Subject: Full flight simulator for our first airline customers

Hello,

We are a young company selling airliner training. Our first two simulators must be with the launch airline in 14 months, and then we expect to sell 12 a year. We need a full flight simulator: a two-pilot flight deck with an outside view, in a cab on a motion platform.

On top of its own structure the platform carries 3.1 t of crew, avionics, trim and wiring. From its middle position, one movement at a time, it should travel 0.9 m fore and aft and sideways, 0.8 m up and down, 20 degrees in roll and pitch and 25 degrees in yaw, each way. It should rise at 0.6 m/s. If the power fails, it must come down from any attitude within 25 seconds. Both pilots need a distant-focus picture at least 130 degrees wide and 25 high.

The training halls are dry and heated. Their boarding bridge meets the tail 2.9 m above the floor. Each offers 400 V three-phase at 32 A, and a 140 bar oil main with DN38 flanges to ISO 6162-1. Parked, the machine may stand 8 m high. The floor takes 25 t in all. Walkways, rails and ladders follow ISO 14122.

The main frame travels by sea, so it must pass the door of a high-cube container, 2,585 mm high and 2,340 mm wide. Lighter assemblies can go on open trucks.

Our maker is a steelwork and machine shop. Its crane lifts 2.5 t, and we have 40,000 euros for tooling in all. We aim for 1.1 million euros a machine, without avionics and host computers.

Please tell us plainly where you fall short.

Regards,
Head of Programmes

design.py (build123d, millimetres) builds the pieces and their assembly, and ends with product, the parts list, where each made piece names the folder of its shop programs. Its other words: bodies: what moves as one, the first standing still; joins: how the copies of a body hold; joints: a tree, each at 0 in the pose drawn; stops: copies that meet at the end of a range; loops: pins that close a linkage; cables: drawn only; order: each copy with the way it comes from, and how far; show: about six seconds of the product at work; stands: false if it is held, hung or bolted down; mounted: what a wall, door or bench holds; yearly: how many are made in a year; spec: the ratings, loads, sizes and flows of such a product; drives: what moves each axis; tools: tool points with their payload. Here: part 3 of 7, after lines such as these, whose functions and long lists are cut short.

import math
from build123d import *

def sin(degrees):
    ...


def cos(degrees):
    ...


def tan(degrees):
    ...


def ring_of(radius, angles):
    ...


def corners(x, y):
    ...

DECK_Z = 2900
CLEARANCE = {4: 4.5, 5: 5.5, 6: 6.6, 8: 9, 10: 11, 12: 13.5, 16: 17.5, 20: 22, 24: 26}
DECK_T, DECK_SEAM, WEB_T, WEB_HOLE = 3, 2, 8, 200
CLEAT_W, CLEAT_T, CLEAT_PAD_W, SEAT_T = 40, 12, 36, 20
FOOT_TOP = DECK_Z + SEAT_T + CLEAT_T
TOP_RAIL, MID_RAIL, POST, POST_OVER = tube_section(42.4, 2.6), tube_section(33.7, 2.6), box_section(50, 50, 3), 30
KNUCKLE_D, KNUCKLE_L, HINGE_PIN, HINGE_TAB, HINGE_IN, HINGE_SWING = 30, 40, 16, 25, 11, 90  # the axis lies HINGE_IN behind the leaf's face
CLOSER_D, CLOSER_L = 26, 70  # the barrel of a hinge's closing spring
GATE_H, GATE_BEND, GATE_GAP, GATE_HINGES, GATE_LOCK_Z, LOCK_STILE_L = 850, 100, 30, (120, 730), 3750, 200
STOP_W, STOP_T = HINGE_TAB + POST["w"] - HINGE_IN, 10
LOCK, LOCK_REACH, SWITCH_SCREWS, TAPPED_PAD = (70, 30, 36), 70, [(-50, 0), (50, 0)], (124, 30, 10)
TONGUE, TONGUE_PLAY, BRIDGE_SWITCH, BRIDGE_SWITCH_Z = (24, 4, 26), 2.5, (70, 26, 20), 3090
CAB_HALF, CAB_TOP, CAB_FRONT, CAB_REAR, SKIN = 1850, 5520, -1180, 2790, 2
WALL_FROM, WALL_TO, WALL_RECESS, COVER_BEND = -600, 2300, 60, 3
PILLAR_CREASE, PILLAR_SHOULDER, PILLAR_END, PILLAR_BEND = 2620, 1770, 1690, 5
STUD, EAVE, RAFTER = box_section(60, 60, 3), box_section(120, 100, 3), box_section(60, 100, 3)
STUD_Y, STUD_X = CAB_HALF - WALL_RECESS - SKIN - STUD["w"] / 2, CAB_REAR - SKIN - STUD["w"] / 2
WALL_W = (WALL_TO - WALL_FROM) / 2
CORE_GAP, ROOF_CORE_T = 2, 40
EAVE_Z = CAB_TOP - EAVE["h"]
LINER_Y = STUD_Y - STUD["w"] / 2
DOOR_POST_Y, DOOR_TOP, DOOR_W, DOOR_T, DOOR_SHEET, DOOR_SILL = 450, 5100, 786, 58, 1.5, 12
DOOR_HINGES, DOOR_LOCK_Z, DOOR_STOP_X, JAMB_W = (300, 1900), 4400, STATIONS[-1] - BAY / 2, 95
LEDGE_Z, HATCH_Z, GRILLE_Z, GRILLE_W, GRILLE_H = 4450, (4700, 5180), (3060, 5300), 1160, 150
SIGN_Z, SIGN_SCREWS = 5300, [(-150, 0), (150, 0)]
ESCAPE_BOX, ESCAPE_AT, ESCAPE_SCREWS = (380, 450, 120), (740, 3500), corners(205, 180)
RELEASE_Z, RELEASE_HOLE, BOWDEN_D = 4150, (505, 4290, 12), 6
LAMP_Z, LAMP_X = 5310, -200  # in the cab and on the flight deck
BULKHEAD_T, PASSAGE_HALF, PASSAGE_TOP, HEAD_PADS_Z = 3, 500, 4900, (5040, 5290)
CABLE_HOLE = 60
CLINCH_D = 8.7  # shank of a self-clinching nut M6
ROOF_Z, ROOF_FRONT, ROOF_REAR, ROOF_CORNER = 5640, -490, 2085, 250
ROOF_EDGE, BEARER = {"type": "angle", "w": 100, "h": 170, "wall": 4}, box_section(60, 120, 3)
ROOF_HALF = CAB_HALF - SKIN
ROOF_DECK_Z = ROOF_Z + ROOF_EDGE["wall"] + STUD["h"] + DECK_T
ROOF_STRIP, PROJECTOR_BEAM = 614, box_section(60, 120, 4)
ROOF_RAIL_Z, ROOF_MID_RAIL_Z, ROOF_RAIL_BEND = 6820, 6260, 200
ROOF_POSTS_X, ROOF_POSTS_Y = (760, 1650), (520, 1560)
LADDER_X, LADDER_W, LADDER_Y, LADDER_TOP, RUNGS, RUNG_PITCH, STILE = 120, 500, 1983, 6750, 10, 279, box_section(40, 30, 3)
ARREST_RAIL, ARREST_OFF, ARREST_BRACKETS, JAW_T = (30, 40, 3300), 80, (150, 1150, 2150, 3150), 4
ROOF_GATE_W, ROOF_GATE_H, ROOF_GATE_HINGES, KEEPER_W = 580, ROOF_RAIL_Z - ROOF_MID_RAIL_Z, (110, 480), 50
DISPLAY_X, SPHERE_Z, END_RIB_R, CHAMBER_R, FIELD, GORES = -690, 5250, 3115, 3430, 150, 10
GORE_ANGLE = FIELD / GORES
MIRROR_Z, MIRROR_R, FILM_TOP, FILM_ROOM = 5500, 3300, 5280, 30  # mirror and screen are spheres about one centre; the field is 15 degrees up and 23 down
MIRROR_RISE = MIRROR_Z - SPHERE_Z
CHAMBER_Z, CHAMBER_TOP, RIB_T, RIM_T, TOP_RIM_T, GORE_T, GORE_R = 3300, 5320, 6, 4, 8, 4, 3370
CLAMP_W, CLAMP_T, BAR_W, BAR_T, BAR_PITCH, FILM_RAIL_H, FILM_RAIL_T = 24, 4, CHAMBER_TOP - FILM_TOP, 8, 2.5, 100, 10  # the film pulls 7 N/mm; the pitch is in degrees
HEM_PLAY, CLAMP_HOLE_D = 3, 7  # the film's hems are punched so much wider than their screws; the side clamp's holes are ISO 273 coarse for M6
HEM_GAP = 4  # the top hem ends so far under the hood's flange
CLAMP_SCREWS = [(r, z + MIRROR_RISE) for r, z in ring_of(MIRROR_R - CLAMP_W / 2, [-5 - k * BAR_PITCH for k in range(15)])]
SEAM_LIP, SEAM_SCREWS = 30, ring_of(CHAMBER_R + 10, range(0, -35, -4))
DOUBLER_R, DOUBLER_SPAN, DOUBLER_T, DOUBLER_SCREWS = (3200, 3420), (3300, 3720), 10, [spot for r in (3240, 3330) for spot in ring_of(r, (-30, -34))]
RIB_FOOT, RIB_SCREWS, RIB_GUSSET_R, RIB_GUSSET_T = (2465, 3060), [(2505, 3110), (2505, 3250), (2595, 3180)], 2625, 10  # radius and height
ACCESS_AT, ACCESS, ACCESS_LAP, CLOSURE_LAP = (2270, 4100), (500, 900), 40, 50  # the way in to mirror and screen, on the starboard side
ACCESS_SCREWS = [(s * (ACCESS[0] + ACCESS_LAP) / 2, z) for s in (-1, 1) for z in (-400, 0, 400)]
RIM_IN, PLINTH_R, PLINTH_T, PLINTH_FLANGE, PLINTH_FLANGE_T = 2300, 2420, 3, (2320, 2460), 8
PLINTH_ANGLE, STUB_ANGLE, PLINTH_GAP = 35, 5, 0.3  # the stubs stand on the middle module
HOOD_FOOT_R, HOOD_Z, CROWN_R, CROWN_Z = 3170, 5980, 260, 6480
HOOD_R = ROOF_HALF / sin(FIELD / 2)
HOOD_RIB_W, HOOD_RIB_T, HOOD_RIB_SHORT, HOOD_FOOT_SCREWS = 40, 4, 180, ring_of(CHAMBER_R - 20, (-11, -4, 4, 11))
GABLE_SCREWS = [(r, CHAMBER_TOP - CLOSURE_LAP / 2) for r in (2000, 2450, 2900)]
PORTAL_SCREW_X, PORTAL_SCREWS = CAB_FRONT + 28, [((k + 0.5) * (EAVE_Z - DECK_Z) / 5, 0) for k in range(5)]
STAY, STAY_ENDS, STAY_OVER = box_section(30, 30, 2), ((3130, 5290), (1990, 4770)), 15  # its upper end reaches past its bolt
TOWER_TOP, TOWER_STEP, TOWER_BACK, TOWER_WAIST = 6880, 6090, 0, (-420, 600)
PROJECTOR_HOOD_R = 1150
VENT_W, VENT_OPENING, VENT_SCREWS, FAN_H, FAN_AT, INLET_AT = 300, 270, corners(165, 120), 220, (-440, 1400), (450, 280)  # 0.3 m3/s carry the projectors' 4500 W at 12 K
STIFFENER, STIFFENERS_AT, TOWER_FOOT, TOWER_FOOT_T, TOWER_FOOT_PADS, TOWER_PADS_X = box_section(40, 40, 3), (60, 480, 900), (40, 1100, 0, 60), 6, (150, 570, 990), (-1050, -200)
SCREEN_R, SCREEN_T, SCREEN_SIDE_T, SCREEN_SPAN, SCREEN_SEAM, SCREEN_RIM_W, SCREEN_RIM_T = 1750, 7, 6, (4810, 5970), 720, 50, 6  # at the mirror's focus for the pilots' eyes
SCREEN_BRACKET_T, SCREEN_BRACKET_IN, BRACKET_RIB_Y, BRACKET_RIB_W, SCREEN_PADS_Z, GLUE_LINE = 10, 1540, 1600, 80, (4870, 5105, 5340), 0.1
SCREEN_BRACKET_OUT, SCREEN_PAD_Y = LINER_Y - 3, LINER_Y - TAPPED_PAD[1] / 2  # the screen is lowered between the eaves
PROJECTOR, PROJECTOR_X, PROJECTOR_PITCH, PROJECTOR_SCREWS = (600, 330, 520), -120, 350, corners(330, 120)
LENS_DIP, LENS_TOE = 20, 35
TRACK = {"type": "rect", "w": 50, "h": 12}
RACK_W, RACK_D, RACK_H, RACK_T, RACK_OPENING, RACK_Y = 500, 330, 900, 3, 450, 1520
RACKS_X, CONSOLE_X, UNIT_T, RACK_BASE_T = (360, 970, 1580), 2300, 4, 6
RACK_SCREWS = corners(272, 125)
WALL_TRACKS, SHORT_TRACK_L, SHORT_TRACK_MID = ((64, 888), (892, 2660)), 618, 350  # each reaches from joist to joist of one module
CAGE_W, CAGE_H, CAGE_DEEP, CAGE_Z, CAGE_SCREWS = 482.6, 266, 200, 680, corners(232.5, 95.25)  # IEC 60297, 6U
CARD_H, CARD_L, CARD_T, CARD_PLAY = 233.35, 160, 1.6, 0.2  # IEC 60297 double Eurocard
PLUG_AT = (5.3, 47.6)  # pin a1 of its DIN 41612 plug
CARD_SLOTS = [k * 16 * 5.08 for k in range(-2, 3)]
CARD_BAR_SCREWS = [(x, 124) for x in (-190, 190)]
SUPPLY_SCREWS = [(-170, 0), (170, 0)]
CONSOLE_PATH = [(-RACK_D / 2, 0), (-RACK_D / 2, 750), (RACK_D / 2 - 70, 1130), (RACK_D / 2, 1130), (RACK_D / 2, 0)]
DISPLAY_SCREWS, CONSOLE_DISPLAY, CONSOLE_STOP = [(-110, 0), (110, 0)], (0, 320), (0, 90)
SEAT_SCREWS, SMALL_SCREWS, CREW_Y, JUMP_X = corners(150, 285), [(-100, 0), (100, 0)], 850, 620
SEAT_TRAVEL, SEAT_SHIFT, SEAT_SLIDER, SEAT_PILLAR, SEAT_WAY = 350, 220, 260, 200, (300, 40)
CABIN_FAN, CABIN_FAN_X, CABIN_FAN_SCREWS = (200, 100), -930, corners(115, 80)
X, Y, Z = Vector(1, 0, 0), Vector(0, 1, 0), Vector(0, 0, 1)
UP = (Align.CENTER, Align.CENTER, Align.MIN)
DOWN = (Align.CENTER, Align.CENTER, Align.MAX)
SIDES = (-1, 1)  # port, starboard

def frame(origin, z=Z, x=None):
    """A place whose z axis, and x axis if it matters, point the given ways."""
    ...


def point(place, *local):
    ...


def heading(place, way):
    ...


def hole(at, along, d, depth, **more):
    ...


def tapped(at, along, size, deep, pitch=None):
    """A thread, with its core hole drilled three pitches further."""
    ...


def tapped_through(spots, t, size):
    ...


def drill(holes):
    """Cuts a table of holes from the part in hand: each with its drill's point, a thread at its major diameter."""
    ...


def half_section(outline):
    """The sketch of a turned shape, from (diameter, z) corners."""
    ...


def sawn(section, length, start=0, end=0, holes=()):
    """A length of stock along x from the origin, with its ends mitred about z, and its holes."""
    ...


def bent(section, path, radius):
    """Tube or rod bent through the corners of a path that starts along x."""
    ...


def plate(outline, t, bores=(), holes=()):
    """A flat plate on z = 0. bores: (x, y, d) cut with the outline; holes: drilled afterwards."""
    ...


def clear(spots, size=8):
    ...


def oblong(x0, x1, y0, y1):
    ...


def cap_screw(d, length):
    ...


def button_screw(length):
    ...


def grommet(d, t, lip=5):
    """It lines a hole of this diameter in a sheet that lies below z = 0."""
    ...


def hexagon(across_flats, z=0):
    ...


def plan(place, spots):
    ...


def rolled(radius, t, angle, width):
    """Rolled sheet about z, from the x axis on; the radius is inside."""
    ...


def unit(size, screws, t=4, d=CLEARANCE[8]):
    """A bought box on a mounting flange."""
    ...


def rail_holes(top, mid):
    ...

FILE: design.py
TAPPED_PAD_HOLES = tapped_through(SWITCH_SCREWS, TAPPED_PAD[2], 6)


def make_tapped_pad():
    """Welded on where a tube or a sheet is too thin for a thread."""
    return plate(corners(TAPPED_PAD[0] / 2, TAPPED_PAD[1] / 2), TAPPED_PAD[2], holes=TAPPED_PAD_HOLES)


def make_guard_lock():
    """The tongue enters the slot in its face, where a sprung bolt drops through it. The knob at its end draws the bolt by hand."""
    with BuildPart() as lock:
        add(unit(LOCK, SWITCH_SCREWS, d=CLEARANCE[6]))
        with Locations((0, 0, LOCK[2])):
            Box(TONGUE[0] + 2 * TONGUE_PLAY, TONGUE[1] + 2 * TONGUE_PLAY, TONGUE[2] + TONGUE_PLAY, align=DOWN, mode=Mode.SUBTRACT)
        with Locations(frame((-LOCK[0] / 2, 0, 24), -X)):
            Cylinder(9, 6, align=UP)
    return lock.part


def make_lock_tongue():
    """Its bracket reaches from the leaf over the lock's face."""
    length, width, height = LOCK
    with BuildPart() as tongue:
        add(unit((length, 16, height + 12), SWITCH_SCREWS, d=CLEARANCE[6]))
        with Locations((0, 0, height)):
            Box(length, LOCK_REACH + width / 2, 12, align=(Align.CENTER, Align.MAX, Align.MIN))
        with Locations((0, -LOCK_REACH, height)):
            Box(*TONGUE, align=DOWN)
        with Locations(frame((0, -LOCK_REACH, height - TONGUE[2] + 11), Y)):
            Cylinder(5, TONGUE[1], mode=Mode.SUBTRACT)
    return tongue.part


def make_bridge_switch():
    """It sees its target on the boarding bridge only when the platform is parked and the bridge is docked."""
    return unit(BRIDGE_SWITCH, SWITCH_SCREWS, d=CLEARANCE[6])


def hinge_half(way):
    """A knuckle with its wing toward +x (below z = 0) or -x (above)."""
    with BuildPart() as half:
        with BuildSketch():
            Circle(KNUCKLE_D / 2)
            Rectangle(HINGE_TAB, 10, align=(Align.MIN if way < 0 else Align.MAX, Align.CENTER))
        extrude(amount=way * KNUCKLE_L)
    return half.part


def make_hinge_pin_half():
    top = KNUCKLE_L + 0.05
    with BuildPart() as half:
        add(hinge_half(-1))
        with Locations((0, 0, -KNUCKLE_L)):
            Cylinder(CLOSER_D / 2, CLOSER_L, align=DOWN)
        revolve(half_section([(0, 0), (HINGE_PIN, 0), (HINGE_PIN, top), (HINGE_PIN + 8, top), (HINGE_PIN + 8, top + 4), (0, top + 4)]), Axis.Z)
    return half.part


def make_hinge_eye_half():
    with BuildPart() as half:
        add(hinge_half(1))
        Hole(HINGE_PIN / 2 + 0.03)
    return half.part


def folded(path, t, width, cuts=(), holes=(), radius=None):
    """Sheet that lies left of a path in the xy plane, as wide as given along z. The inside radius is the thickness, unless given."""
    path, inner = [Vector(p) for p in path], radius or t
    lefts = [Z.cross(b - a).normalized() for a, b in zip(path, path[1:])]
    back = [p + (a + b) * (t / (1 + a.dot(b))) for p, a, b in zip(path, lefts[:1] + lefts, lefts + lefts[-1:])]
    with BuildPart() as sheet:
        with BuildSketch() as section:
            Polygon(*path, *back[::-1], align=None)
            for k in range(1, len(path) - 1):
                turns_left = lefts[k - 1].cross(lefts[k]).Z > 0
                for corner, outside in ((path[k], turns_left), (back[k], not turns_left)):
                    fillet(section.vertices().sort_by_distance(corner)[0], inner + t * outside)
        extrude(amount=width, dir=Z)
        for window in cuts:
            extrude(window, 2 * t, both=True, mode=Mode.SUBTRACT)
        drill(holes)
    return sheet.part

def windowed(outline, t, windows, radius=5, holes=()):
    """A plate with round-cornered openings: (x, y, width, height)."""
    with BuildPart() as sheet:
        with BuildSketch():
            Polygon(*outline, align=None)
            for x, y, w, h in windows:
                with Locations((x, y)):
                    RectangleRounded(w, h, radius, mode=Mode.SUBTRACT)
        extrude(amount=t, dir=Z)
        drill(holes)
    return sheet.part


def facet_plane(spots):
    spots = [Vector(s) for s in spots]
    normal = sum(((a - spots[0]).cross(b - spots[0]) for a, b in zip(spots[1:], spots[2:])), Vector())
    return Plane(spots[0], x_dir=spots[1] - spots[0], z_dir=normal)


def laid_flat(spots):
    return [(p.X, p.Y) for p in (facet_plane(spots).to_local_coords(Vector(s)) for s in spots)]


def facet(spots, t=SKIN, holes=()):
    """A flat panel of a faceted shell, from its corners in space, anticlockwise from the side to which it is thickened."""
    return plate(laid_flat(spots), t, holes=holes)


WALL_H = EAVE_Z - DECK_Z
REAR_BAY = PILLAR_END - DOOR_POST_Y - STUD["w"] / 2


def make_cab_post():
    return sawn(STUD, WALL_H)


def make_eave_beam():
    return sawn(EAVE, WALL_TO - CAB_FRONT)


def make_corner_link():
    return sawn(RAFTER, STUD_X - STUD["w"] / 2 - WALL_TO)


def make_rafter():
    return sawn(RAFTER, 2 * (CAB_HALF - EAVE["w"]))


def make_rear_header():
    return sawn(RAFTER, 2 * (PILLAR_SHOULDER - 5))


def make_rear_ledge():
    return sawn(STUD, REAR_BAY)


LINTEL_L = 2 * DOOR_POST_Y - STUD["w"]


def make_door_lintel():
    return sawn(STUD, LINTEL_L)


def make_wall_skin():
    """Bonded to the outer face of the posts and of the core between them."""
    return plate(oblong(0, WALL_W - 1, 0, WALL_H), SKIN)


def make_wall_lining():
    """The inner skin, notched round the posts' cleats."""
    return windowed(oblong(0, WALL_W - 1, 0, WALL_H), SKIN, [(x, 0, CLEAT_W + 10, 2 * CLEAT_W) for x in (0, WALL_W - 1)])


WALL_CORE, WALL_CORE_L = {"type": "rect", "w": (WALL_W - STUD["w"]) / 2 - CORE_GAP, "h": STUD["h"]}, WALL_H - 2 * CORE_GAP
ROOF_CORE = {"type": "rect", "w": (WALL_TO - 3 * RAFTER["w"]) / 2 - 2 * CORE_GAP, "h": ROOF_CORE_T}


def make_wall_core():
    """Rigid foam board, two to a bay."""
    return sawn(WALL_CORE, WALL_CORE_L)


def make_roof_core():
    return sawn(ROOF_CORE, LINER_Y)


def make_ceiling_skin():
    return plate(oblong(-ROOF_CORE["w"] / 2, ROOF_CORE["w"] / 2, 0, LINER_Y), SKIN)


PORTAL_HOLES = [hole((PORTAL_SCREW_X, CAB_HALF, z), -Y, CLINCH_D, SKIN + 2) for z, _ in PORTAL_SCREWS]


def make_portal_cover():
    stud_face = STUD_Y + STUD["w"] / 2
    return folded([(WALL_FROM, stud_face), (WALL_FROM, CAB_HALF), (CAB_FRONT - SKIN, CAB_HALF), (CAB_FRONT - SKIN, LINER_Y)], SKIN, WALL_H, holes=PORTAL_HOLES, radius=COVER_BEND)


PILLAR = [(CAB_REAR, PILLAR_END), (CAB_REAR, PILLAR_SHOULDER), (PILLAR_CREASE, CAB_HALF), (WALL_TO, CAB_HALF), (WALL_TO, STUD_Y + STUD["w"] / 2)]


def make_pillar_cover():
    return folded(PILLAR, SKIN, CAB_TOP - DECK_Z, radius=PILLAR_BEND)


def make_roof_skin():
    return plate(oblong(0, WALL_TO / 2, 0, LINER_Y), SKIN)


def make_rear_roof_skin():
    return plate([(WALL_TO, 0), (CAB_REAR, 0), *PILLAR[1:4]], SKIN)


REAR_PANEL_Y = PILLAR_END - REAR_BAY / 2
REAR_PANEL_W = 2 * (REAR_PANEL_Y - DOOR_POST_Y)


def rear_panel(holes=()):
    vents = [(0, z - DECK_Z, GRILLE_W - 50, GRILLE_H - 50) for z in GRILLE_Z]
    return windowed(oblong(-REAR_PANEL_W / 2, REAR_PANEL_W / 2, 0, WALL_H + 60), SKIN, vents, holes=holes)


def make_rear_panel():
    return rear_panel()


def make_vent_grille():
    slots = [((k - 1.5) * (GRILLE_W - 50) / 4, y, (GRILLE_W - 50) / 4 - 20, 16) for k in range(4) for y in (-36, 0, 36)]
    return windowed(corners(GRILLE_W / 2, GRILLE_H / 2), SKIN, slots)


def make_rear_hatch():
    return plate(oblong(-GRILLE_W / 2, GRILLE_W / 2, *HATCH_Z), 5)


def nut_holes(spots, t):
    return [hole((x, y, t), -Z, CLINCH_D, t + 2) for x, y in spots]


ESCAPE_PANEL_HOLES = [*nut_holes(plan(Pos(-REAR_PANEL_Y, -DECK_Z) * Pos(*ESCAPE_AT), ESCAPE_SCREWS), SKIN),
                      hole((RELEASE_HOLE[0] - REAR_PANEL_Y, RELEASE_HOLE[1] - DECK_Z, SKIN), -Z, RELEASE_HOLE[2], SKIN + 2)]


def make_escape_panel():
    """The starboard rear panel, which carries the escape ladder."""
    return rear_panel(ESCAPE_PANEL_HOLES)


def make_escape_ladder():
    """Folded in its box beside the door. Its two slings hook round the gate's posts, and it drops over the sill."""
    with BuildPart() as box:
        add(unit(ESCAPE_BOX, ESCAPE_SCREWS, d=CLEARANCE[6]))
        with BuildSketch(Plane.XY.offset(ESCAPE_BOX[2])):
            with Locations((0, ESCAPE_BOX[1] / 3)):
                SlotOverall(120, 30)
        extrude(amount=-20, mode=Mode.SUBTRACT)
    return box.part


def make_door_release():
    """Rescuers pull its knob, which draws the door lock's bolt by a Bowden cable."""
    with BuildPart() as release:
        add(unit((70, 30, 30), SWITCH_SCREWS, d=CLEARANCE[6]))
        revolve(half_section([(0, 30), (12, 30), (12, 50), (32, 54), (32, 62), (0, 62)]), Axis.Z)
    return release.part


def make_release_grommet():
    return grommet(RELEASE_HOLE[2], SKIN, 3)


def make_cabin_lamp():
    return unit((170, 70, 35), SMALL_SCREWS, d=CLEARANCE[6])


def make_clinch_nut():
    with BuildPart() as nut:
        revolve(half_section([(6, -0.9), (CLINCH_D, -0.9), (CLINCH_D, 0), (11, 0), (11, 4), (6, 4)]), Axis.Z)
    return nut.part


def make_panel_screw():
    return button_screw(12)


DOOR_HEAD_HOLES = nut_holes([(x, SIGN_Z) for x, _ in SIGN_SCREWS], BULKHEAD_T)


def make_door_head_panel():
    return plate(oblong(1 - DOOR_POST_Y, DOOR_POST_Y - 1, DOOR_TOP + 40, EAVE_Z + 60), BULKHEAD_T, [(0, SIGN_Z, 16)], DOOR_HEAD_HOLES)


def make_motion_lamp():
    return unit((260, 90, 50), SIGN_SCREWS, d=CLEARANCE[6])


DOOR_H = DOOR_TOP - DECK_Z - DOOR_SILL


def make_door_tray():
    return folded([(DOOR_SHEET - DOOR_T, 0), (0, 0), (0, DOOR_W), (DOOR_SHEET - DOOR_T, DOOR_W)], DOOR_SHEET, DOOR_H, radius=COVER_BEND)


def make_door_liner():
    return plate(oblong(0, DOOR_W, 0, DOOR_H), DOOR_SHEET)


HANDLE, HANDLE_PATH = {"type": "round", "d": 14}, [(0, 0, 0), (60, 0, 0), (60, 200, 0), (0, 200, 0)]


def make_door_handle():
    return bent(HANDLE, HANDLE_PATH, 25)


def make_door_jamb():
    """Covers the gap at the door's edge against light and fingers."""
    return plate(oblong(0, JAMB_W, 0, DOOR_TOP - DECK_Z), SKIN)


SPEAKER_SCREWS = [(-120, 0), (120, 0)]
WALL_SPEAKERS = [(1100, z) for z in (4500, 5000)]
BULKHEAD_HOLES = nut_holes([spot for at in WALL_SPEAKERS for spot in plan(Pos(*at), SPEAKER_SCREWS)], BULKHEAD_T)
DETECTOR_AT, FEED_THROUGH, BULKHEAD_GLAND = (250, 5200), (-250, 5250, CABLE_HOLE), (1100, 2975, 120)
BULKHEAD_HEAD_HOLES = nut_holes(plan(Pos(*DETECTOR_AT), SWITCH_SCREWS) + plan(Pos(0, LAMP_Z), SMALL_SCREWS), BULKHEAD_T)
BULKHEAD_TOP = ROOF_DECK_Z - DECK_T - DECK_SEAM


def make_bulkhead():
    return plate(oblong(PASSAGE_HALF, LINER_Y - SKIN, DECK_Z, BULKHEAD_TOP), BULKHEAD_T, [BULKHEAD_GLAND], BULKHEAD_HOLES)


HEAD_PAD_Y = PASSAGE_HALF - TAPPED_PAD[1] / 2
BULKHEAD_HEAD_SCREWS = [(side * HEAD_PAD_Y, z + dz) for side in SIDES for z in HEAD_PADS_Z for dz, _ in SWITCH_SCREWS]


def make_bulkhead_head():
    return plate(oblong(-PASSAGE_HALF, PASSAGE_HALF, PASSAGE_TOP, BULKHEAD_TOP), BULKHEAD_T, [FEED_THROUGH, *clear(BULKHEAD_HEAD_SCREWS, 6)], BULKHEAD_HEAD_HOLES)


def make_bulkhead_grommet():
    return grommet(BULKHEAD_GLAND[2], BULKHEAD_T)


def make_sheet_grommet():
    return grommet(CABLE_HOLE, BULKHEAD_T)


ROOF_SIDE_L, ROOF_INNER = ROOF_REAR - ROOF_CORNER - ROOF_FRONT, ROOF_HALF - ROOF_EDGE["wall"]
ROOF_SILL, RUNG_L = {**ROOF_EDGE, "h": ROOF_DECK_Z - ROOF_Z}, LADDER_W - STILE["h"]
FRONT_EDGE_L = LADDER_X + STILE["h"] / 2 - ROOF_FRONT
AFT_EDGE_L = ROOF_SIDE_L - FRONT_EDGE_L - RUNG_L


def make_roof_bearer():
    return sawn(BEARER, ROOF_SIDE_L + 140)


def make_roof_side_edge():
    return sawn(ROOF_EDGE, ROOF_SIDE_L)


def make_roof_front_edge():
    return sawn(ROOF_EDGE, FRONT_EDGE_L)


def make_roof_sill():
    """Level with the roof deck at the ladder's head."""
    return sawn(ROOF_SILL, RUNG_L)


def make_roof_aft_edge():
    return sawn(ROOF_EDGE, AFT_EDGE_L)


def make_roof_rear_edge():
    return sawn(ROOF_EDGE, 2 * (ROOF_HALF - ROOF_CORNER))


def make_roof_corner():
    return rolled(ROOF_CORNER - ROOF_EDGE["wall"], ROOF_EDGE["wall"], 90, ROOF_EDGE["h"])


def make_roof_joist():
    return sawn(STUD, 2 * ROOF_INNER)


def make_roof_stub():
    """Takes a rear post's moment to the last joist."""
    return sawn(STUD, ROOF_REAR - ROOF_EDGE["wall"] - ROOF_POSTS_X[-1] - STUD["w"] / 2)


def make_projector_beam():
    return sawn(PROJECTOR_BEAM, 2 * (CAB_HALF - EAVE["w"]))


def make_roof_side_plate():
    with BuildPart() as sheet:
        with BuildSketch() as outline:
            Polygon(*oblong(ROOF_FRONT, ROOF_REAR - ROOF_EDGE["wall"], ROOF_STRIP + DECK_SEAM, ROOF_INNER), align=None)
            fillet(outline.vertices().sort_by(Axis((0, 0, 0), (1, 1, 0)))[-1], ROOF_CORNER)
        extrude(amount=DECK_T)
    return sheet.part


INLET_HOLES = nut_holes([spot for side in SIDES for spot in plan(Pos(INLET_AT[0], side * INLET_AT[1]), VENT_SCREWS)], DECK_T)


def make_roof_middle_plate():
    """The projectors' air comes up through it, from the open space over the cab's roof."""
    inlets = [(INLET_AT[0], side * INLET_AT[1], VENT_OPENING, VENT_OPENING) for side in SIDES]
    return windowed(oblong(ROOF_FRONT, ROOF_REAR - ROOF_EDGE["wall"], -ROOF_STRIP, ROOF_STRIP), DECK_T, inlets, holes=INLET_HOLES)


def air_unit(width, height, screws):
    """A case that air passes through."""
    with BuildPart() as case:
        add(unit((width, width, height), screws, d=CLEARANCE[6]))
        with GridLocations(0, 0.15 * width, 1, 6):
            Box(0.85 * width, 0.12 * width, height, align=UP, mode=Mode.SUBTRACT)
    return case.part


def make_air_inlet():
    return air_unit(VENT_W, 100, VENT_SCREWS)


def make_extract_fan():
    return air_unit(VENT_W, FAN_H, VENT_SCREWS)


def make_cabin_fan():
    return air_unit(*CABIN_FAN, CABIN_FAN_SCREWS)


ROOF_POST_HOLES = rail_holes(ROOF_RAIL_Z - ROOF_DECK_Z, ROOF_MID_RAIL_Z - ROOF_DECK_Z)
ROOF_RAIL_X, ROOF_RAIL_Y = [edge - ROOF_EDGE["wall"] - POST["w"] / 2 for edge in (ROOF_REAR, ROOF_HALF)]
PORT_ROOF_RAIL, STARBOARD_ROOF_RAIL = [[(x, ROOF_RAIL_Y, 0), (ROOF_RAIL_X, ROOF_RAIL_Y, 0), (ROOF_RAIL_X, 0, 0)] for x in (TOWER_BACK, ROOF_POSTS_X[0] - POST["w"] / 2)]


def make_roof_post():
    return sawn(POST, ROOF_RAIL_Z - ROOF_DECK_Z + POST_OVER, holes=ROOF_POST_HOLES)


def make_port_roof_top_rail():
    return bent(TOP_RAIL, PORT_ROOF_RAIL, ROOF_RAIL_BEND)


def make_port_roof_mid_rail():
    return bent(MID_RAIL, PORT_ROOF_RAIL, ROOF_RAIL_BEND)


def make_starboard_roof_top_rail():
    """It leaves room for the ladder."""
    return bent(TOP_RAIL, STARBOARD_ROOF_RAIL, ROOF_RAIL_BEND)


def make_starboard_roof_mid_rail():
    return bent(MID_RAIL, STARBOARD_ROOF_RAIL, ROOF_RAIL_BEND)


ARREST_Z = LADDER_TOP - ARREST_RAIL[2]
STILE_HOLES = [hole((ARREST_Z + z - FOOT_TOP, STILE["w"] / 2, 0), -Y, CLEARANCE[8], STILE["w"] + 2) for z in ARREST_BRACKETS]


def make_ladder_stile():
    return sawn(STILE, LADDER_TOP - FOOT_TOP, holes=STILE_HOLES)


def make_ladder_rung():
    return sawn(MID_RAIL, RUNG_L)


def make_ladder_tie():
    return sawn(STILE, LADDER_Y - STILE["w"] / 2 - ROOF_HALF)


def make_fall_arrester():
    """A rail on four forked brackets, which are bolted through a stile that stands on the origin."""
    with BuildPart() as rail:
        with Locations((-ARREST_OFF, 0, 0)):
            Box(*ARREST_RAIL, align=UP)
            with Locations((-ARREST_RAIL[0], 0, 0)):
                Box(*ARREST_RAIL[:2], 110, align=UP)
                with Locations(frame((0, 0, 80), Y)):
                    Hole(9)
        with Locations(*[(STILE["h"] / 2, 0, z) for z in ARREST_BRACKETS]):
            Box(ARREST_OFF + STILE["h"] / 2, STILE["w"] + 2 * JAW_T, 50, align=(Align.MAX, Align.CENTER, Align.CENTER))
            Box(2 * STILE["h"], STILE["w"], 50, mode=Mode.SUBTRACT)
        with Locations(*[frame((0, 0, z), Y) for z in ARREST_BRACKETS]):
            Hole(CLEARANCE[8] / 2)
    return rail.part


def make_arrester_bolt():
    return cap_screw(8, 60)


def make_arrester_nut():
    with BuildPart() as nut:
        extrude(hexagon(13), 6.8)
        Hole(4)
    return nut.part


ROOF_GATE_BOW = [(0, 0, 0), (ROOF_GATE_W, 0, 0), (ROOF_GATE_W, ROOF_GATE_H, 0), (0, ROOF_GATE_H, 0)]


def make_roof_gate_bow():
    return bent(MID_RAIL, ROOF_GATE_BOW, GATE_BEND)


def make_roof_gate_stile():
    return sawn(POST, ROOF_GATE_H + POST["w"])


def make_gate_keeper():
    """Reaches from the post behind the stile, so that the gate cannot open toward the ladder."""
    return plate(oblong(0, 2 * (POST["w"] + HINGE_TAB), 0, KEEPER_W), STOP_T)


def sphere_r(radius, z):
    return math.sqrt(radius**2 - (z - SPHERE_Z) ** 2)


def on_rib(spots):
    return [(r, z - SPHERE_Z) for r, z in spots]


def band(inner, outer, low, high=CHAMBER_TOP):
    """The sketch of an arc between two spheres and two heights: x from their axis, y from their centre."""
    with BuildSketch() as arc:
        Circle(outer)
        Circle(inner, mode=Mode.SUBTRACT)
        Polygon(*on_rib(oblong(0, outer + 1, low, high)), align=None, mode=Mode.INTERSECT)
    return arc.sketch


def focal_r(radius, z):
    """The reach of the mirror's or the screen's sphere at a height."""
    return math.sqrt(radius**2 - (z - MIRROR_Z) ** 2)


def zone(inner, outer, low, high):
    """As band, about the mirror's centre and between two heights."""
    with BuildSketch() as arc:
        with Locations((0, MIRROR_RISE)):
            Circle(outer)
            Circle(inner, mode=Mode.SUBTRACT)
        Polygon(*on_rib(oblong(0, outer + 1, low, high)), align=None, mode=Mode.INTERSECT)
    return arc.sketch


def sector(inner, outer, angle, t, bores=(), holes=()):
    """A flat piece of a ring, about the x axis."""
    with BuildPart() as sheet:
        revolve(half_section(oblong(2 * inner, 2 * outer, 0, t)).rotate(Axis.Z, -angle / 2), Axis.Z, angle)
        for x, y, d in bores:
            with Locations((x, y)):
                Hole(d / 2)
        drill(holes)
    return sheet.part


def bar_angles(span):
    """The clamp screws in so many degrees of the film's edge, from their middle."""
    return [(k + 0.5) * BAR_PITCH - span / 2 for k in range(round(span / BAR_PITCH))]


FILM_FOOT = CHAMBER_Z + RIM_T
FILM_RAIL_R, FOOT_BAR_R = focal_r(MIRROR_R + 1, FILM_TOP), round(focal_r(MIRROR_R, FILM_FOOT)) - BAR_W / 2 - 3


def chamber_rib(t, lip=0, bolts=()):
    """It stands clear behind the film, so the pump draws on all bays. Its foot is screwed to the plinth; foot and head fill the gaps between the rims and between the rails."""
    with BuildPart() as web:
        with BuildSketch():
            Polygon(*on_rib(oblong(RIB_FOOT[0], CHAMBER_R + lip + 1, RIB_FOOT[1], CHAMBER_TOP)), align=None)
            Circle(CHAMBER_R + lip, mode=Mode.INTERSECT)
            add(zone(RIM_IN, MIRROR_R + FILM_ROOM, FILM_FOOT, CHAMBER_TOP), mode=Mode.SUBTRACT)
            Polygon(*on_rib(oblong(FILM_RAIL_R, GORE_R, CHAMBER_TOP - FILM_RAIL_H, CHAMBER_TOP)), align=None)
            for x, y, d in clear(on_rib(RIB_SCREWS)) + clear(bolts, 6):
                with Locations((x, y)):
                    Circle(d / 2, mode=Mode.SUBTRACT)
        extrude(amount=t)
    return web.part


def make_mirror_rib():
    return chamber_rib(RIB_T)


def make_seam_rib():
    """The chamber's two halves are bolted together through these, on a film of sealant."""
    return chamber_rib(RIB_T / 2, SEAM_LIP, SEAM_SCREWS)


def make_seam_nut():
    with BuildPart() as nut:
        extrude(hexagon(10), 5.2)
        Hole(3)
    return nut.part


STAY_BOLT = on_rib(STAY_ENDS[:1])
END_RIB_HOLES = tapped_through(CLAMP_SCREWS, RIB_T, 6) + tapped_through(DOUBLER_SCREWS + STAY_BOLT, RIB_T, 8)
RIB_GUSSET_HOLES = tapped_through(on_rib(RIB_SCREWS), RIB_GUSSET_T, 8)


def make_end_rib():
    with BuildPart() as web:
        with BuildSketch():
            add(band(END_RIB_R, CHAMBER_R, DECK_Z))
            with Locations(*on_rib(RIB_SCREWS)):
                Circle(CLEARANCE[8] / 2, mode=Mode.SUBTRACT)
        extrude(amount=RIB_T)
        drill(END_RIB_HOLES)
    return web.part


def make_rib_doubler():
    """Stiffens the end rib above its gusset."""
    with BuildPart() as doubler:
        with BuildSketch():
            add(band(*DOUBLER_R, *DOUBLER_SPAN))
            with Locations(*DOUBLER_SCREWS):
                Circle(DOUBLER_T / 2, mode=Mode.SUBTRACT)
        extrude(amount=DOUBLER_T)
    return doubler.part


def make_rib_gusset():
    return plate(on_rib(oblong(PLINTH_R + PLINTH_T, RIB_GUSSET_R, DECK_Z, CHAMBER_Z - PLINTH_FLANGE_T)), RIB_GUSSET_T, holes=RIB_GUSSET_HOLES)


def make_rib_screw():
    """DIN 6921 M8 x 16: its flange spreads the load on aluminium."""
    with BuildPart() as bolt:
        Cylinder(4, 16, align=DOWN)
        Cylinder(9, 2, align=UP)
        extrude(hexagon(13), 8)
    return bolt.part


def film_edge(outer, t, hole_d):
    """A strip along the film's side edge, in front of it, with holes for the clamp's screws."""
    with BuildPart() as strip:
        with BuildSketch():
            add(zone(MIRROR_R - CLAMP_W, outer, FILM_FOOT + 2, FILM_TOP - 1))
            with Locations(*CLAMP_SCREWS):
                Circle(hole_d / 2, mode=Mode.SUBTRACT)
        extrude(amount=t)
    return strip.part


def make_film_clamp():
    """Presses the film's side tape airtight on to the end rib, and takes its hoop tension."""
    return film_edge(MIRROR_R - 1, CLAMP_T, CLAMP_HOLE_D)


FILM_RAIL_ANGLE, TOP_BAR_ANGLE = GORE_ANGLE - math.degrees(RIB_T / FILM_RAIL_R), GORE_ANGLE - 0.2
TOP_BAR_R = FILM_RAIL_R - 1 - BAR_T


def radial(radius, span, z):
    """The mouth and the way of each clamp screw's hole in a bar that is rolled through this span."""
    return [(Vector(*out) * radius + Z * z, Vector(*out)) for out in ring_of(1, [span / 2 + a for a in bar_angles(GORE_ANGLE)])]


FILM_RAIL_HOLES = [tapped(at - way, way, 6, FILM_RAIL_T + 3) for at, way in radial(FILM_RAIL_R, FILM_RAIL_ANGLE, FILM_RAIL_H - BAR_W / 2)]
TOP_BAR_HOLES = [hole(at - way, way, CLEARANCE[6], BAR_T + 3) for at, way in radial(TOP_BAR_R, TOP_BAR_ANGLE, BAR_W / 2)]


def make_film_rail():
    """It stands on edge between two ribs, in line with the film's pull."""
    with BuildPart() as rail:
        add(rolled(FILM_RAIL_R, FILM_RAIL_T, FILM_RAIL_ANGLE, FILM_RAIL_H))
        drill(FILM_RAIL_HOLES)
    return rail.part


def make_top_film_bar():
    with BuildPart() as bar:
        add(rolled(TOP_BAR_R, BAR_T, TOP_BAR_ANGLE, BAR_W))
        drill(TOP_BAR_HOLES)
    return bar.part


def make_foot_film_bar():
    """Its screws clamp the film's hem and the lower rim on the plinth's steel flange."""
    return sector(FOOT_BAR_R - BAR_W / 2, FOOT_BAR_R + BAR_W / 2, 2 * GORE_ANGLE - 0.5, BAR_T, clear(ring_of(FOOT_BAR_R, bar_angles(2 * GORE_ANGLE)), 8))


def make_bar_screw():
    return button_screw(20)


def bay_edge(x, way):
    """Where a rib's face lies, at x along the middle of its bay."""
    return (x, way * (x * tan(GORE_ANGLE / 2) - RIB_T / 2 / cos(GORE_ANGLE / 2)))


GORE_LATITUDES = [math.degrees(math.asin((z - SPHERE_Z) / (GORE_R + GORE_T))) for z in (FILM_FOOT, CHAMBER_TOP - TOP_RIM_T)]


def make_mirror_gore():
    """Rolled about z; y is up, and x points out through the middle of its bay."""
    with BuildPart() as gore:
        revolve(half_section(oblong(2 * GORE_R, 2 * (GORE_R + GORE_T), -500, 500)).rotate(Axis.Z, GORE_LATITUDES[0]), Axis.Z, GORE_LATITUDES[1] - GORE_LATITUDES[0])
        for way in SIDES:
            x, z = bay_edge(GORE_R, way)
            split(bisect_by=Plane((x, 0, z), z_dir=(-sin(GORE_ANGLE / 2), 0, way * cos(GORE_ANGLE / 2))), keep=Keep.BOTTOM)
    return gore.part


RIM_OUT = sphere_r(GORE_R, CHAMBER_Z) + 30
VACUUM_PORT = (2620, 0, 20)


def lower_rim(bores):
    return plate([bay_edge(RIM_IN, -1), bay_edge(RIM_OUT, -1), bay_edge(RIM_OUT, 1), bay_edge(RIM_IN, 1)], RIM_T, [*clear(ring_of(FOOT_BAR_R, bar_angles(GORE_ANGLE))), *bores])


def make_lower_rim():
    return lower_rim([])


def make_suction_rim():
    return lower_rim([VACUUM_PORT])


UPPER_RIM_HOLES = tapped_through(plan(Rot(0, 0, -GORE_ANGLE / 2), HOOD_FOOT_SCREWS[2:]), TOP_RIM_T, 6)


def make_upper_rim():
    """Closes one bay between rail and gore, and makes a channel of them."""
    with BuildPart() as rim:
        with BuildSketch():
            Circle(CHAMBER_R)
            Circle(FILM_RAIL_R + FILM_RAIL_T, mode=Mode.SUBTRACT)
            Polygon(*[bay_edge(x, way) for x, way in ((RIM_IN, -1), (CHAMBER_R + 1, -1), (CHAMBER_R + 1, 1), (RIM_IN, 1))], align=None, mode=Mode.INTERSECT)
        extrude(amount=TOP_RIM_T)
        drill(UPPER_RIM_HOLES)
    return rim.part


def make_mirror_film():
    """As the vacuum draws it into the chamber, with a taped hem under a clamp on all four edges."""
    with BuildPart() as film:
        with BuildSketch(Plane.XZ):
            add(zone(MIRROR_R, MIRROR_R + 1, FILM_FOOT, FILM_TOP))
            Polygon(*on_rib(oblong(FOOT_BAR_R - BAR_W / 2, focal_r(MIRROR_R + 1, FILM_FOOT), FILM_FOOT, FILM_FOOT + 1)), align=None)
            Polygon(*on_rib(oblong(focal_r(MIRROR_R, FILM_TOP), FILM_RAIL_R, FILM_TOP, CHAMBER_TOP - HEM_GAP)), align=None)
        revolve(axis=Axis.Z, revolution_arc=FIELD)
        for angle, way in ((0, -1), (FIELD, 1)):
            rib_face = Plane.XZ.rotated((0, 0, angle)).offset(way * RIB_T / 2)
            split(bisect_by=rib_face, keep=Keep.TOP if way > 0 else Keep.BOTTOM)
            with Locations(rib_face.offset(min(way, 0))):
                add(film_edge(MIRROR_R + 0.5, 1, 6 + HEM_PLAY))
        for seat, size in ((Pos(FOOT_BAR_R, 0, FILM_FOOT - SPHERE_Z), 8), (frame((FILM_RAIL_R, 0, FILM_TOP + BAR_W / 2 - SPHERE_Z), X), 6)):
            with Locations(*[Rot(0, 0, FIELD / 2 + a) * seat for a in bar_angles(FIELD)]):
                Cylinder((size + HEM_PLAY) / 2, BAR_T, mode=Mode.SUBTRACT)
    return film.part


PLINTH_H = CHAMBER_Z - PLINTH_FLANGE_T - DECK_Z
PLINTH_HOLES, STUB_HOLES = [tapped_through(ring_of(FOOT_BAR_R, bar_angles(span)), PLINTH_FLANGE_T, 8) for span in (PLINTH_ANGLE, STUB_ANGLE)]


def make_plinth_wall():
    return rolled(PLINTH_R, PLINTH_T, PLINTH_ANGLE - PLINTH_GAP, PLINTH_H)


def make_plinth_flange():
    return sector(*PLINTH_FLANGE, PLINTH_ANGLE - PLINTH_GAP, PLINTH_FLANGE_T, holes=PLINTH_HOLES)


def make_plinth_stub_wall():
    return rolled(PLINTH_R, PLINTH_T, STUB_ANGLE - PLINTH_GAP, PLINTH_H)


def make_plinth_stub_flange():
    return sector(*PLINTH_FLANGE, STUB_ANGLE - PLINTH_GAP, PLINTH_FLANGE_T, holes=STUB_HOLES)


def cone_facet(low, high):
    """Corners of one facet of the hood between two rings (radius, z), about the x axis."""
    return [(r * cos(GORE_ANGLE / 2), way * r * sin(GORE_ANGLE / 2), z) for (r, z), way in ((low, -1), (low, 1), (high, 1), (high, -1))]


HOOD_FACET, CROWN_FACET = cone_facet((HOOD_FOOT_R, CHAMBER_TOP + RIM_T), (HOOD_R, HOOD_Z)), cone_facet((HOOD_R, HOOD_Z), (CROWN_R, CROWN_Z))
PORTAL_X, CROWN_Y = DISPLAY_X - HOOD_R * cos(FIELD / 2), CROWN_R * sin(FIELD / 2)
CROWN_HIP = Vector(DISPLAY_X - CROWN_R * cos(FIELD / 2), CROWN_Y, CROWN_Z)
CROWN_TOE = Vector(PORTAL_X, ROOF_HALF, HOOD_Z) + (CROWN_HIP - Vector(PORTAL_X, ROOF_HALF, HOOD_Z)).normalized()  # 1 mm short of the tower's side
CROWN_END = [(DISPLAY_X, CROWN_TOE.Y, CROWN_TOE.Z), CROWN_TOE, CROWN_HIP, (DISPLAY_X, CROWN_Y, CROWN_Z)]


def make_hood_panel():
    return facet(HOOD_FACET)


def make_hood_flange():
    return sector(END_RIB_R, CHAMBER_R, 2 * GORE_ANGLE, RIM_T, clear(HOOD_FOOT_SCREWS, 6))


HOOD_HIP = [Vector(r - HOOD_RIB_T * tan(GORE_ANGLE / 2), z - SPHERE_Z) for r, z in ((HOOD_FOOT_R, CHAMBER_TOP + RIM_T), (HOOD_R, HOOD_Z), (CROWN_R, CROWN_Z))]
HOOD_RIB_SCREWS = [tuple(low + (high - low) * share - Y * (0.6 * HOOD_RIB_W))[:2] for low, high in zip(HOOD_HIP, HOOD_HIP[1:]) for share in (0.2, 0.5, 0.8)]


def make_hood_rib():
    """Lies under the seam of two sectors, which are bolted together through it. It ends short of the crown, where the ribs would crowd."""
    foot, knee, top = HOOD_HIP
    crown = top + (knee - top).normalized() * HOOD_RIB_SHORT
    return plate([foot, knee, crown, crown - Y * HOOD_RIB_W, knee - Y * HOOD_RIB_W, foot - X * (2 * HOOD_RIB_W)], HOOD_RIB_T, clear(HOOD_RIB_SCREWS, 6))


def make_crown_panel():
    return facet(CROWN_FACET)


def make_crown_end_panel():
    return facet(CROWN_END)


def make_crown_cap():
    return plate([(0, -CROWN_Y), *ring_of(CROWN_R, [k * GORE_ANGLE - FIELD / 2 for k in range(GORES + 1)]), (0, CROWN_Y)], SKIN)


CLOSURE_IN = HOOD_R + 4


def make_side_closure():
    with BuildPart() as sheet:
        with BuildSketch():
            Circle(END_RIB_R + 30)
            Polygon(*oblong(CLOSURE_IN, CHAMBER_R, DECK_Z - SPHERE_Z, CHAMBER_TOP - SPHERE_Z), align=None, mode=Mode.INTERSECT)
            for x, y, d in clear(STAY_BOLT) + clear(on_rib(GABLE_SCREWS), 6):
                with Locations((x, y)):
                    Circle(d / 2, mode=Mode.SUBTRACT)
        extrude(amount=SKIN)
    return sheet.part


ACCESS_HOLES = nut_holes(on_rib(plan(Pos(*ACCESS_AT), ACCESS_SCREWS)), SKIN)


def make_access_closure():
    with BuildPart() as sheet:
        add(make_side_closure())
        with BuildSketch(Pos(*on_rib([ACCESS_AT])[0])):
            RectangleRounded(*ACCESS, ACCESS_LAP)
        extrude(amount=SKIN, mode=Mode.SUBTRACT)
        drill(ACCESS_HOLES)
    return sheet.part


def make_access_hatch():
    return plate(corners(ACCESS[0] / 2 + ACCESS_LAP, ACCESS[1] / 2 + ACCESS_LAP), UNIT_T, clear(ACCESS_SCREWS, 6))


CLOSURE_ANGLE_HOLES = [hole((PORTAL_SCREW_X, CAB_HALF + SKIN, z), -Y, CLEARANCE[6], SKIN + 2) for z, _ in PORTAL_SCREWS]
GABLE_HOLES = nut_holes(on_rib(GABLE_SCREWS), RIB_T / 2)


def make_closure_angle():
    """Ties the display's side to the cab's corner over its whole height, and keeps the light out."""
    out, aft = Vector(-cos(FIELD / 2), sin(FIELD / 2)), Vector(sin(FIELD / 2), cos(FIELD / 2)) * (RIB_T / 2 + SKIN)
    corner = Vector(DISPLAY_X, 0) + aft + out * ((CAB_HALF - aft.Y) / out.Y)
    return folded([corner + out * CLOSURE_LAP, corner, corner + X * CLOSURE_LAP], SKIN, WALL_H, holes=CLOSURE_ANGLE_HOLES, radius=COVER_BEND)

def make_hood_gable():
    """Its foot laps inside the side closure."""
    top, reach = CHAMBER_TOP - SPHERE_Z, END_RIB_R - 5
    lap = [(CLOSURE_IN, top - CLOSURE_LAP), (reach, top - CLOSURE_LAP), (reach, top)]
    return plate([*lap, (HOOD_FOOT_R, top), (HOOD_FOOT_R, top + RIM_T + SKIN), (CLOSURE_IN, HOOD_Z - SPHERE_Z)], RIB_T / 2, holes=GABLE_HOLES)


STAY_L, STAY_HOLES = math.dist(*STAY_ENDS) + STAY_OVER, [hole((STAY_OVER, 0, STAY["h"] / 2), -Z, CLEARANCE[8], STAY["h"] + 2)]


def make_mirror_stay():
    return sawn(STAY, STAY_L, holes=STAY_HOLES)


def make_stay_bolt():
    return cap_screw(8, 40)


TOWER_SIDE_SCREWS = [(x + dx, CAB_TOP + TAPPED_PAD[1] / 2) for x in TOWER_PADS_X for dx, _ in SWITCH_SCREWS]


def make_tower_side():
    return plate([(PORTAL_X + 2, CAB_TOP), (TOWER_BACK, CAB_TOP), (TOWER_BACK, TOWER_TOP), (DISPLAY_X, TOWER_TOP), (DISPLAY_X, TOWER_STEP), (PORTAL_X + 2, HOOD_Z)], SKIN, clear(TOWER_SIDE_SCREWS, 6))


TOWER_CEILING = TOWER_TOP - SKIN
TOWER_SLANT = (Vector(TOWER_BACK - 1, ROOF_HALF - 1) - Vector(TOWER_WAIST)).normalized()
TOWER_BACK_L = (ROOF_HALF - TOWER_WAIST[1] - SKIN * TOWER_SLANT.X) / TOWER_SLANT.Y


def make_tower_back():
    edge_top = ROOF_Z + ROOF_EDGE["h"] + 1
    return plate([(0, ROOF_DECK_Z), (TOWER_BACK_L - 6, ROOF_DECK_Z), (TOWER_BACK_L - 6, edge_top), (TOWER_BACK_L, edge_top), (TOWER_BACK_L, TOWER_CEILING), (0, TOWER_CEILING)], SKIN)


def make_tower_stiffener():
    return sawn(STIFFENER, TOWER_CEILING - ROOF_DECK_Z)


def make_tower_foot():
    """Welded along the back's lower edge, and screwed to the roof deck."""
    return plate(oblong(*TOWER_FOOT), TOWER_FOOT_T, clear([(x + dx, TOWER_FOOT[3] / 2) for x in TOWER_FOOT_PADS for dx, _ in SWITCH_SCREWS], 6))


def make_tower_front():
    return plate([(0, CROWN_Z - 30), (CROWN_Y, CROWN_Z - 30), (ROOF_HALF, HOOD_Z - 30), (ROOF_HALF, TOWER_CEILING), (0, TOWER_CEILING)], SKIN)


FAN_HOLES = nut_holes(plan(Pos(*FAN_AT), VENT_SCREWS), SKIN)


def make_tower_top():
    """A fan hangs under its opening."""
    return windowed([(DISPLAY_X, 0), (TOWER_WAIST[0], 0), TOWER_WAIST, (TOWER_BACK, ROOF_HALF), (DISPLAY_X, ROOF_HALF)], SKIN, [(*FAN_AT, VENT_OPENING, VENT_OPENING)], holes=FAN_HOLES)


def make_tower_lintel():
    return plate(oblong(-TOWER_WAIST[1], TOWER_WAIST[1], ROOF_DECK_Z + PROJECTOR_HOOD_R - 20, TOWER_CEILING), SKIN)


HOOD_SCREWS = [(PROJECTOR_HOOD_R / 2 + s * SEAT_SCREWS[0][0], TRACK["w"] / 2) for s in SIDES]


def make_projector_hood_cheek():
    with BuildPart() as cheek:
        with BuildSketch():
            Circle(PROJECTOR_HOOD_R + SKIN)
            Rectangle(2 * PROJECTOR_HOOD_R, 2 * PROJECTOR_HOOD_R, align=(Align.MIN, Align.MIN), mode=Mode.INTERSECT)
            with Locations(*HOOD_SCREWS):
                Circle(CLEARANCE[8] / 2, mode=Mode.SUBTRACT)
        extrude(amount=SKIN)
    return cheek.part


def make_projector_hood_back():
    return rolled(PROJECTOR_HOOD_R, SKIN, 90, 2 * (TOWER_WAIST[1] - SKIN))


def track_holes(places):
    return [tapped((x, 0, TRACK["h"] / 2), -Z, 8, TRACK["h"] + 3) for x in places]


PROJECTOR_BED_L = 3 * PROJECTOR_PITCH
PROJECTOR_BED_HOLES = track_holes((k + 0.5) * PROJECTOR_PITCH + s * PROJECTOR_SCREWS[0][1] for k in range(3) for s in SIDES)


def make_projector_bed():
    return sawn(TRACK, PROJECTOR_BED_L, holes=PROJECTOR_BED_HOLES)


def projector(side):
    """Three tubes, one above the other, look toward -x, down and outward at their third of the screen."""
    aim = Vector(-cos(LENS_DIP) * cos(side * LENS_TOE), cos(LENS_DIP) * sin(side * LENS_TOE), -sin(LENS_DIP))
    with BuildPart() as case:
        add(unit(PROJECTOR, PROJECTOR_SCREWS))
        with Locations(*[frame((50 - PROJECTOR[0] / 2, 0, 180 + 135 * k), aim) for k in range(3)]):
            Cylinder(55, 240, align=UP)
    return case.part


def make_port_projector():
    return projector(-1)


def make_middle_projector():
    return projector(0)


def make_starboard_projector():
    return projector(1)


SCREEN_EDGE = DISPLAY_X - CAB_FRONT - STUD["w"]  # from the sphere's centre forward to the plane of its ends


def screen_panel(y0, y1, t=SCREEN_SIDE_T):
    """A third of a zone of a sphere. One projector lights it from behind, so the seams lie where the channels meet. The outer two are drawn deeper, and thinner."""
    with BuildPart() as dome:
        revolve(Plane.XZ * zone(SCREEN_R - t, SCREEN_R, SCREEN_SPAN[0] + GLUE_LINE, SCREEN_SPAN[1] - GLUE_LINE), Axis.Z)
        for at, inward in ((X * -SCREEN_EDGE, -X), (Y * y0, Y), (Y * y1, -Y)):
            split(bisect_by=Plane(at + inward * GLUE_LINE, z_dir=inward), keep=Keep.TOP)
    return dome.part


def make_screen_panel():
    return screen_panel(-SCREEN_SEAM, SCREEN_SEAM, SCREEN_T)


def make_port_screen_panel():
    return screen_panel(-2 * SCREEN_R, -SCREEN_SEAM)


def make_starboard_screen_panel():
    return screen_panel(SCREEN_SEAM, 2 * SCREEN_R)


def screen_rim(z):
    r = round(focal_r(SCREEN_R, z))
    with BuildPart() as rim:
        with BuildSketch():
            Circle(r + SCREEN_RIM_W / 2)
            Circle(r - SCREEN_RIM_W / 2, mode=Mode.SUBTRACT)
            Polygon(*oblong(-2 * SCREEN_R, -SCREEN_EDGE, 0, 2 * SCREEN_R), align=None, mode=Mode.INTERSECT)
        extrude(amount=SCREEN_RIM_T)
    return rim.part


def make_screen_rim():
    return screen_rim(SCREEN_SPAN[0])


def make_screen_top_rim():
    return screen_rim(SCREEN_SPAN[1])


BRACKET_SPAN = (SCREEN_SPAN[0] - 20, SCREEN_SPAN[1] + 20)
SCREEN_BRACKET_HOLES = [hole((SCREEN_PAD_Y, z + dz, SCREEN_BRACKET_T), -Z, CLEARANCE[6], SCREEN_BRACKET_T + 2) for z in SCREEN_PADS_Z for dz, _ in SWITCH_SCREWS]


def make_screen_bracket():
    return plate(oblong(SCREEN_BRACKET_IN, SCREEN_BRACKET_OUT, *BRACKET_SPAN), SCREEN_BRACKET_T, holes=SCREEN_BRACKET_HOLES)


def make_bracket_rib():
    """Stands on edge behind the rims' ends, and takes the screen's overhang."""
    return plate(oblong(0, BRACKET_RIB_W, *BRACKET_SPAN), SCREEN_BRACKET_T)


WALL_TRACK_L, REAR_TRACK_L = [end - start for start, end in WALL_TRACKS]
RACK_FEET = [x + s * RACK_SCREWS[0][0] for x in (*RACKS_X, CONSOLE_X) for s in SIDES]
WALL_TRACK_HOLES, REAR_TRACK_HOLES = [track_holes(x - start for x in RACK_FEET if start < x < end) for start, end in WALL_TRACKS]
SHORT_TRACK_HOLES = track_holes(SHORT_TRACK_MID + s * x for x in (SEAT_SCREWS[0][0], SMALL_SCREWS[1][0]) for s in SIDES)


def make_wall_track():
    return sawn(TRACK, WALL_TRACK_L, holes=WALL_TRACK_HOLES)


def make_rear_wall_track():
    return sawn(TRACK, REAR_TRACK_L, holes=REAR_TRACK_HOLES)


def make_short_track():
    return sawn(TRACK, SHORT_TRACK_L, holes=SHORT_TRACK_HOLES)


RACK_BASE_HOLES = tapped_through(SUPPLY_SCREWS, RACK_BASE_T, 6)
RACK_HOLES = [hole((x, -RACK_D / 2, CAGE_Z + z), Y, CLINCH_D, RACK_T + 2) for x, z in CAGE_SCREWS]


def make_rack_base():
    return plate(corners(RACK_SCREWS[0][0] + 18, RACK_D / 2), RACK_BASE_T, clear(RACK_SCREWS), RACK_BASE_HOLES)


def make_rack_housing():
    x, y, lip = RACK_W / 2, RACK_D / 2, RACK_OPENING / 2
    return folded([(lip, -y), (x, -y), (x, y), (-x, y), (-x, -y), (-lip, -y)], RACK_T, RACK_H, holes=RACK_HOLES)


def make_rack_top():
    return windowed(corners(RACK_W / 2, RACK_D / 2), RACK_T, [(0, k * 40, 380, 16) for k in range(-3, 4)])


CARD_BAR_HOLES = [tapped((x, y, UNIT_T), -Z, 6, 10) for x, y in CARD_BAR_SCREWS]
CARD_BACK = UNIT_T - CARD_L - 2 * CARD_PLAY


def make_card_cage():
    """Its ears lie on z = 0; the backplane closes it behind the card guides."""
    with BuildPart() as cage:
        Box(CAGE_W, CAGE_H, UNIT_T, align=UP)
        Box(RACK_OPENING - 2, CAGE_H, CAGE_DEEP, align=DOWN)
        with Locations((0, 0, CARD_BACK - 12)):
            Box(RACK_OPENING - 20, CARD_H - 5, CAGE_DEEP, align=UP, mode=Mode.SUBTRACT)
        with BuildSketch(Plane.XY.offset(CARD_BACK)):
            with Locations(*[(x, 0) for x in CARD_SLOTS]):
                Rectangle(CARD_T + CARD_PLAY, CARD_H + 2 * CARD_PLAY)
        extrude(amount=CAGE_DEEP, mode=Mode.SUBTRACT)
        drill([*CARD_BAR_HOLES, *[hole((x, y, UNIT_T), -Z, CLEARANCE[6], UNIT_T) for x, y in CAGE_SCREWS]])
    return cage.part


def make_interface_card():
    return plate(oblong(0, CARD_L, -CARD_H / 2, CARD_H / 2), CARD_T, [(PLUG_AT[0] - 2.54, PLUG_AT[1] + y, 2.85) for y in (-5.08, 43.18)])


def make_card_bar():
    return plate(oblong(-205, 205, 104, CAGE_H / 2), UNIT_T, clear(CARD_BAR_SCREWS, 6))


def make_rack_supply():
    return unit((300, 200, 130), SUPPLY_SCREWS, d=CLEARANCE[6])


DESK = frame((*CONSOLE_PATH[1], RACK_W / 2), Z.cross(Vector(CONSOLE_PATH[2]) - Vector(CONSOLE_PATH[1])), Z)  # the console's sloping face
CONSOLE_HOLES = [hole(point(DESK, x + dx, y), -heading(DESK, Z), CLINCH_D, RACK_T + 2) for (x, y), screws in ((CONSOLE_DISPLAY, DISPLAY_SCREWS), (CONSOLE_STOP, SWITCH_SCREWS)) for dx, _ in screws]


def make_console_hood():
    return folded(CONSOLE_PATH[-2::-1], RACK_T, RACK_W, holes=CONSOLE_HOLES)


def make_console_cheek():
    return plate(CONSOLE_PATH[::-1], RACK_T)


def make_display_unit():
    with BuildPart() as case:
        add(unit((190, 190, 45), DISPLAY_SCREWS, d=CLEARANCE[6]))
        with BuildSketch(Plane.XY.offset(45)):
            RectangleRounded(160, 160, 14)
        extrude(amount=-4, mode=Mode.SUBTRACT)
    return case.part


def make_stop_station():
    with BuildPart() as station:
        add(unit((70, 70, 55), SWITCH_SCREWS, d=CLEARANCE[6]))
        revolve(half_section([(0, 55), (24, 55), (24, 72), (40, 72), (40, 82), (0, 85)]), Axis.Z)
    return station.part


def make_earth_lug():
    with BuildPart() as lug:
        Cylinder(6, 2, align=UP)
        Box(12, 8, 2, align=(Align.MIN, Align.CENTER, Align.MIN))
        with Locations((10, 0, 0)):
            Box(18, 8, 8, align=(Align.MIN, Align.CENTER, Align.MIN))
        Hole(3.2)
    return lug.part


def make_smoke_detector():
    return unit((76, 76, 45), SWITCH_SCREWS, d=CLEARANCE[6])


def make_speaker():
    with BuildPart() as case:
        add(unit((200, 160, 120), SPEAKER_SCREWS, d=CLEARANCE[6]))
        revolve(half_section([(0, 95), (40, 95), (130, 120), (0, 120)]), Axis.Z, mode=Mode.SUBTRACT)
    return case.part


def seat_shell():
    """It faces -x: cushion, back and head rest."""
    with BuildPart() as seat:
        with BuildSketch(Plane.XZ) as side:
            Polygon((-270, 370), (250, 340), (380, 1080), (290, 1100), (180, 460), (-270, 480), align=None)
            fillet(side.vertices(), 35)
        extrude(amount=220, both=True)
        with Locations(Pos(345, 0, 1160) * Rot(0, 10, 0)):
            Box(80, 240, 190)
    return seat.part


def make_crew_seat():
    with BuildPart() as seat:
        add(seat_shell())
        add(unit((260, 300, 380), SEAT_SCREWS))
        with Locations(*[(90, s * 235, 680) for s in SIDES]):
            Box(400, 50, 45)
    return seat.part


def slider(length, height, play=0):
    """The T-shaped foot of a pilot's seat, or with play its way in the track."""
    with BuildPart() as foot:
        with Locations((0, 0, 10)):
            Box(length, SEAT_SLIDER + play, 15 + play, align=UP)
            Box(length, SEAT_SLIDER - 40 + play, height, align=UP)
    return foot.part
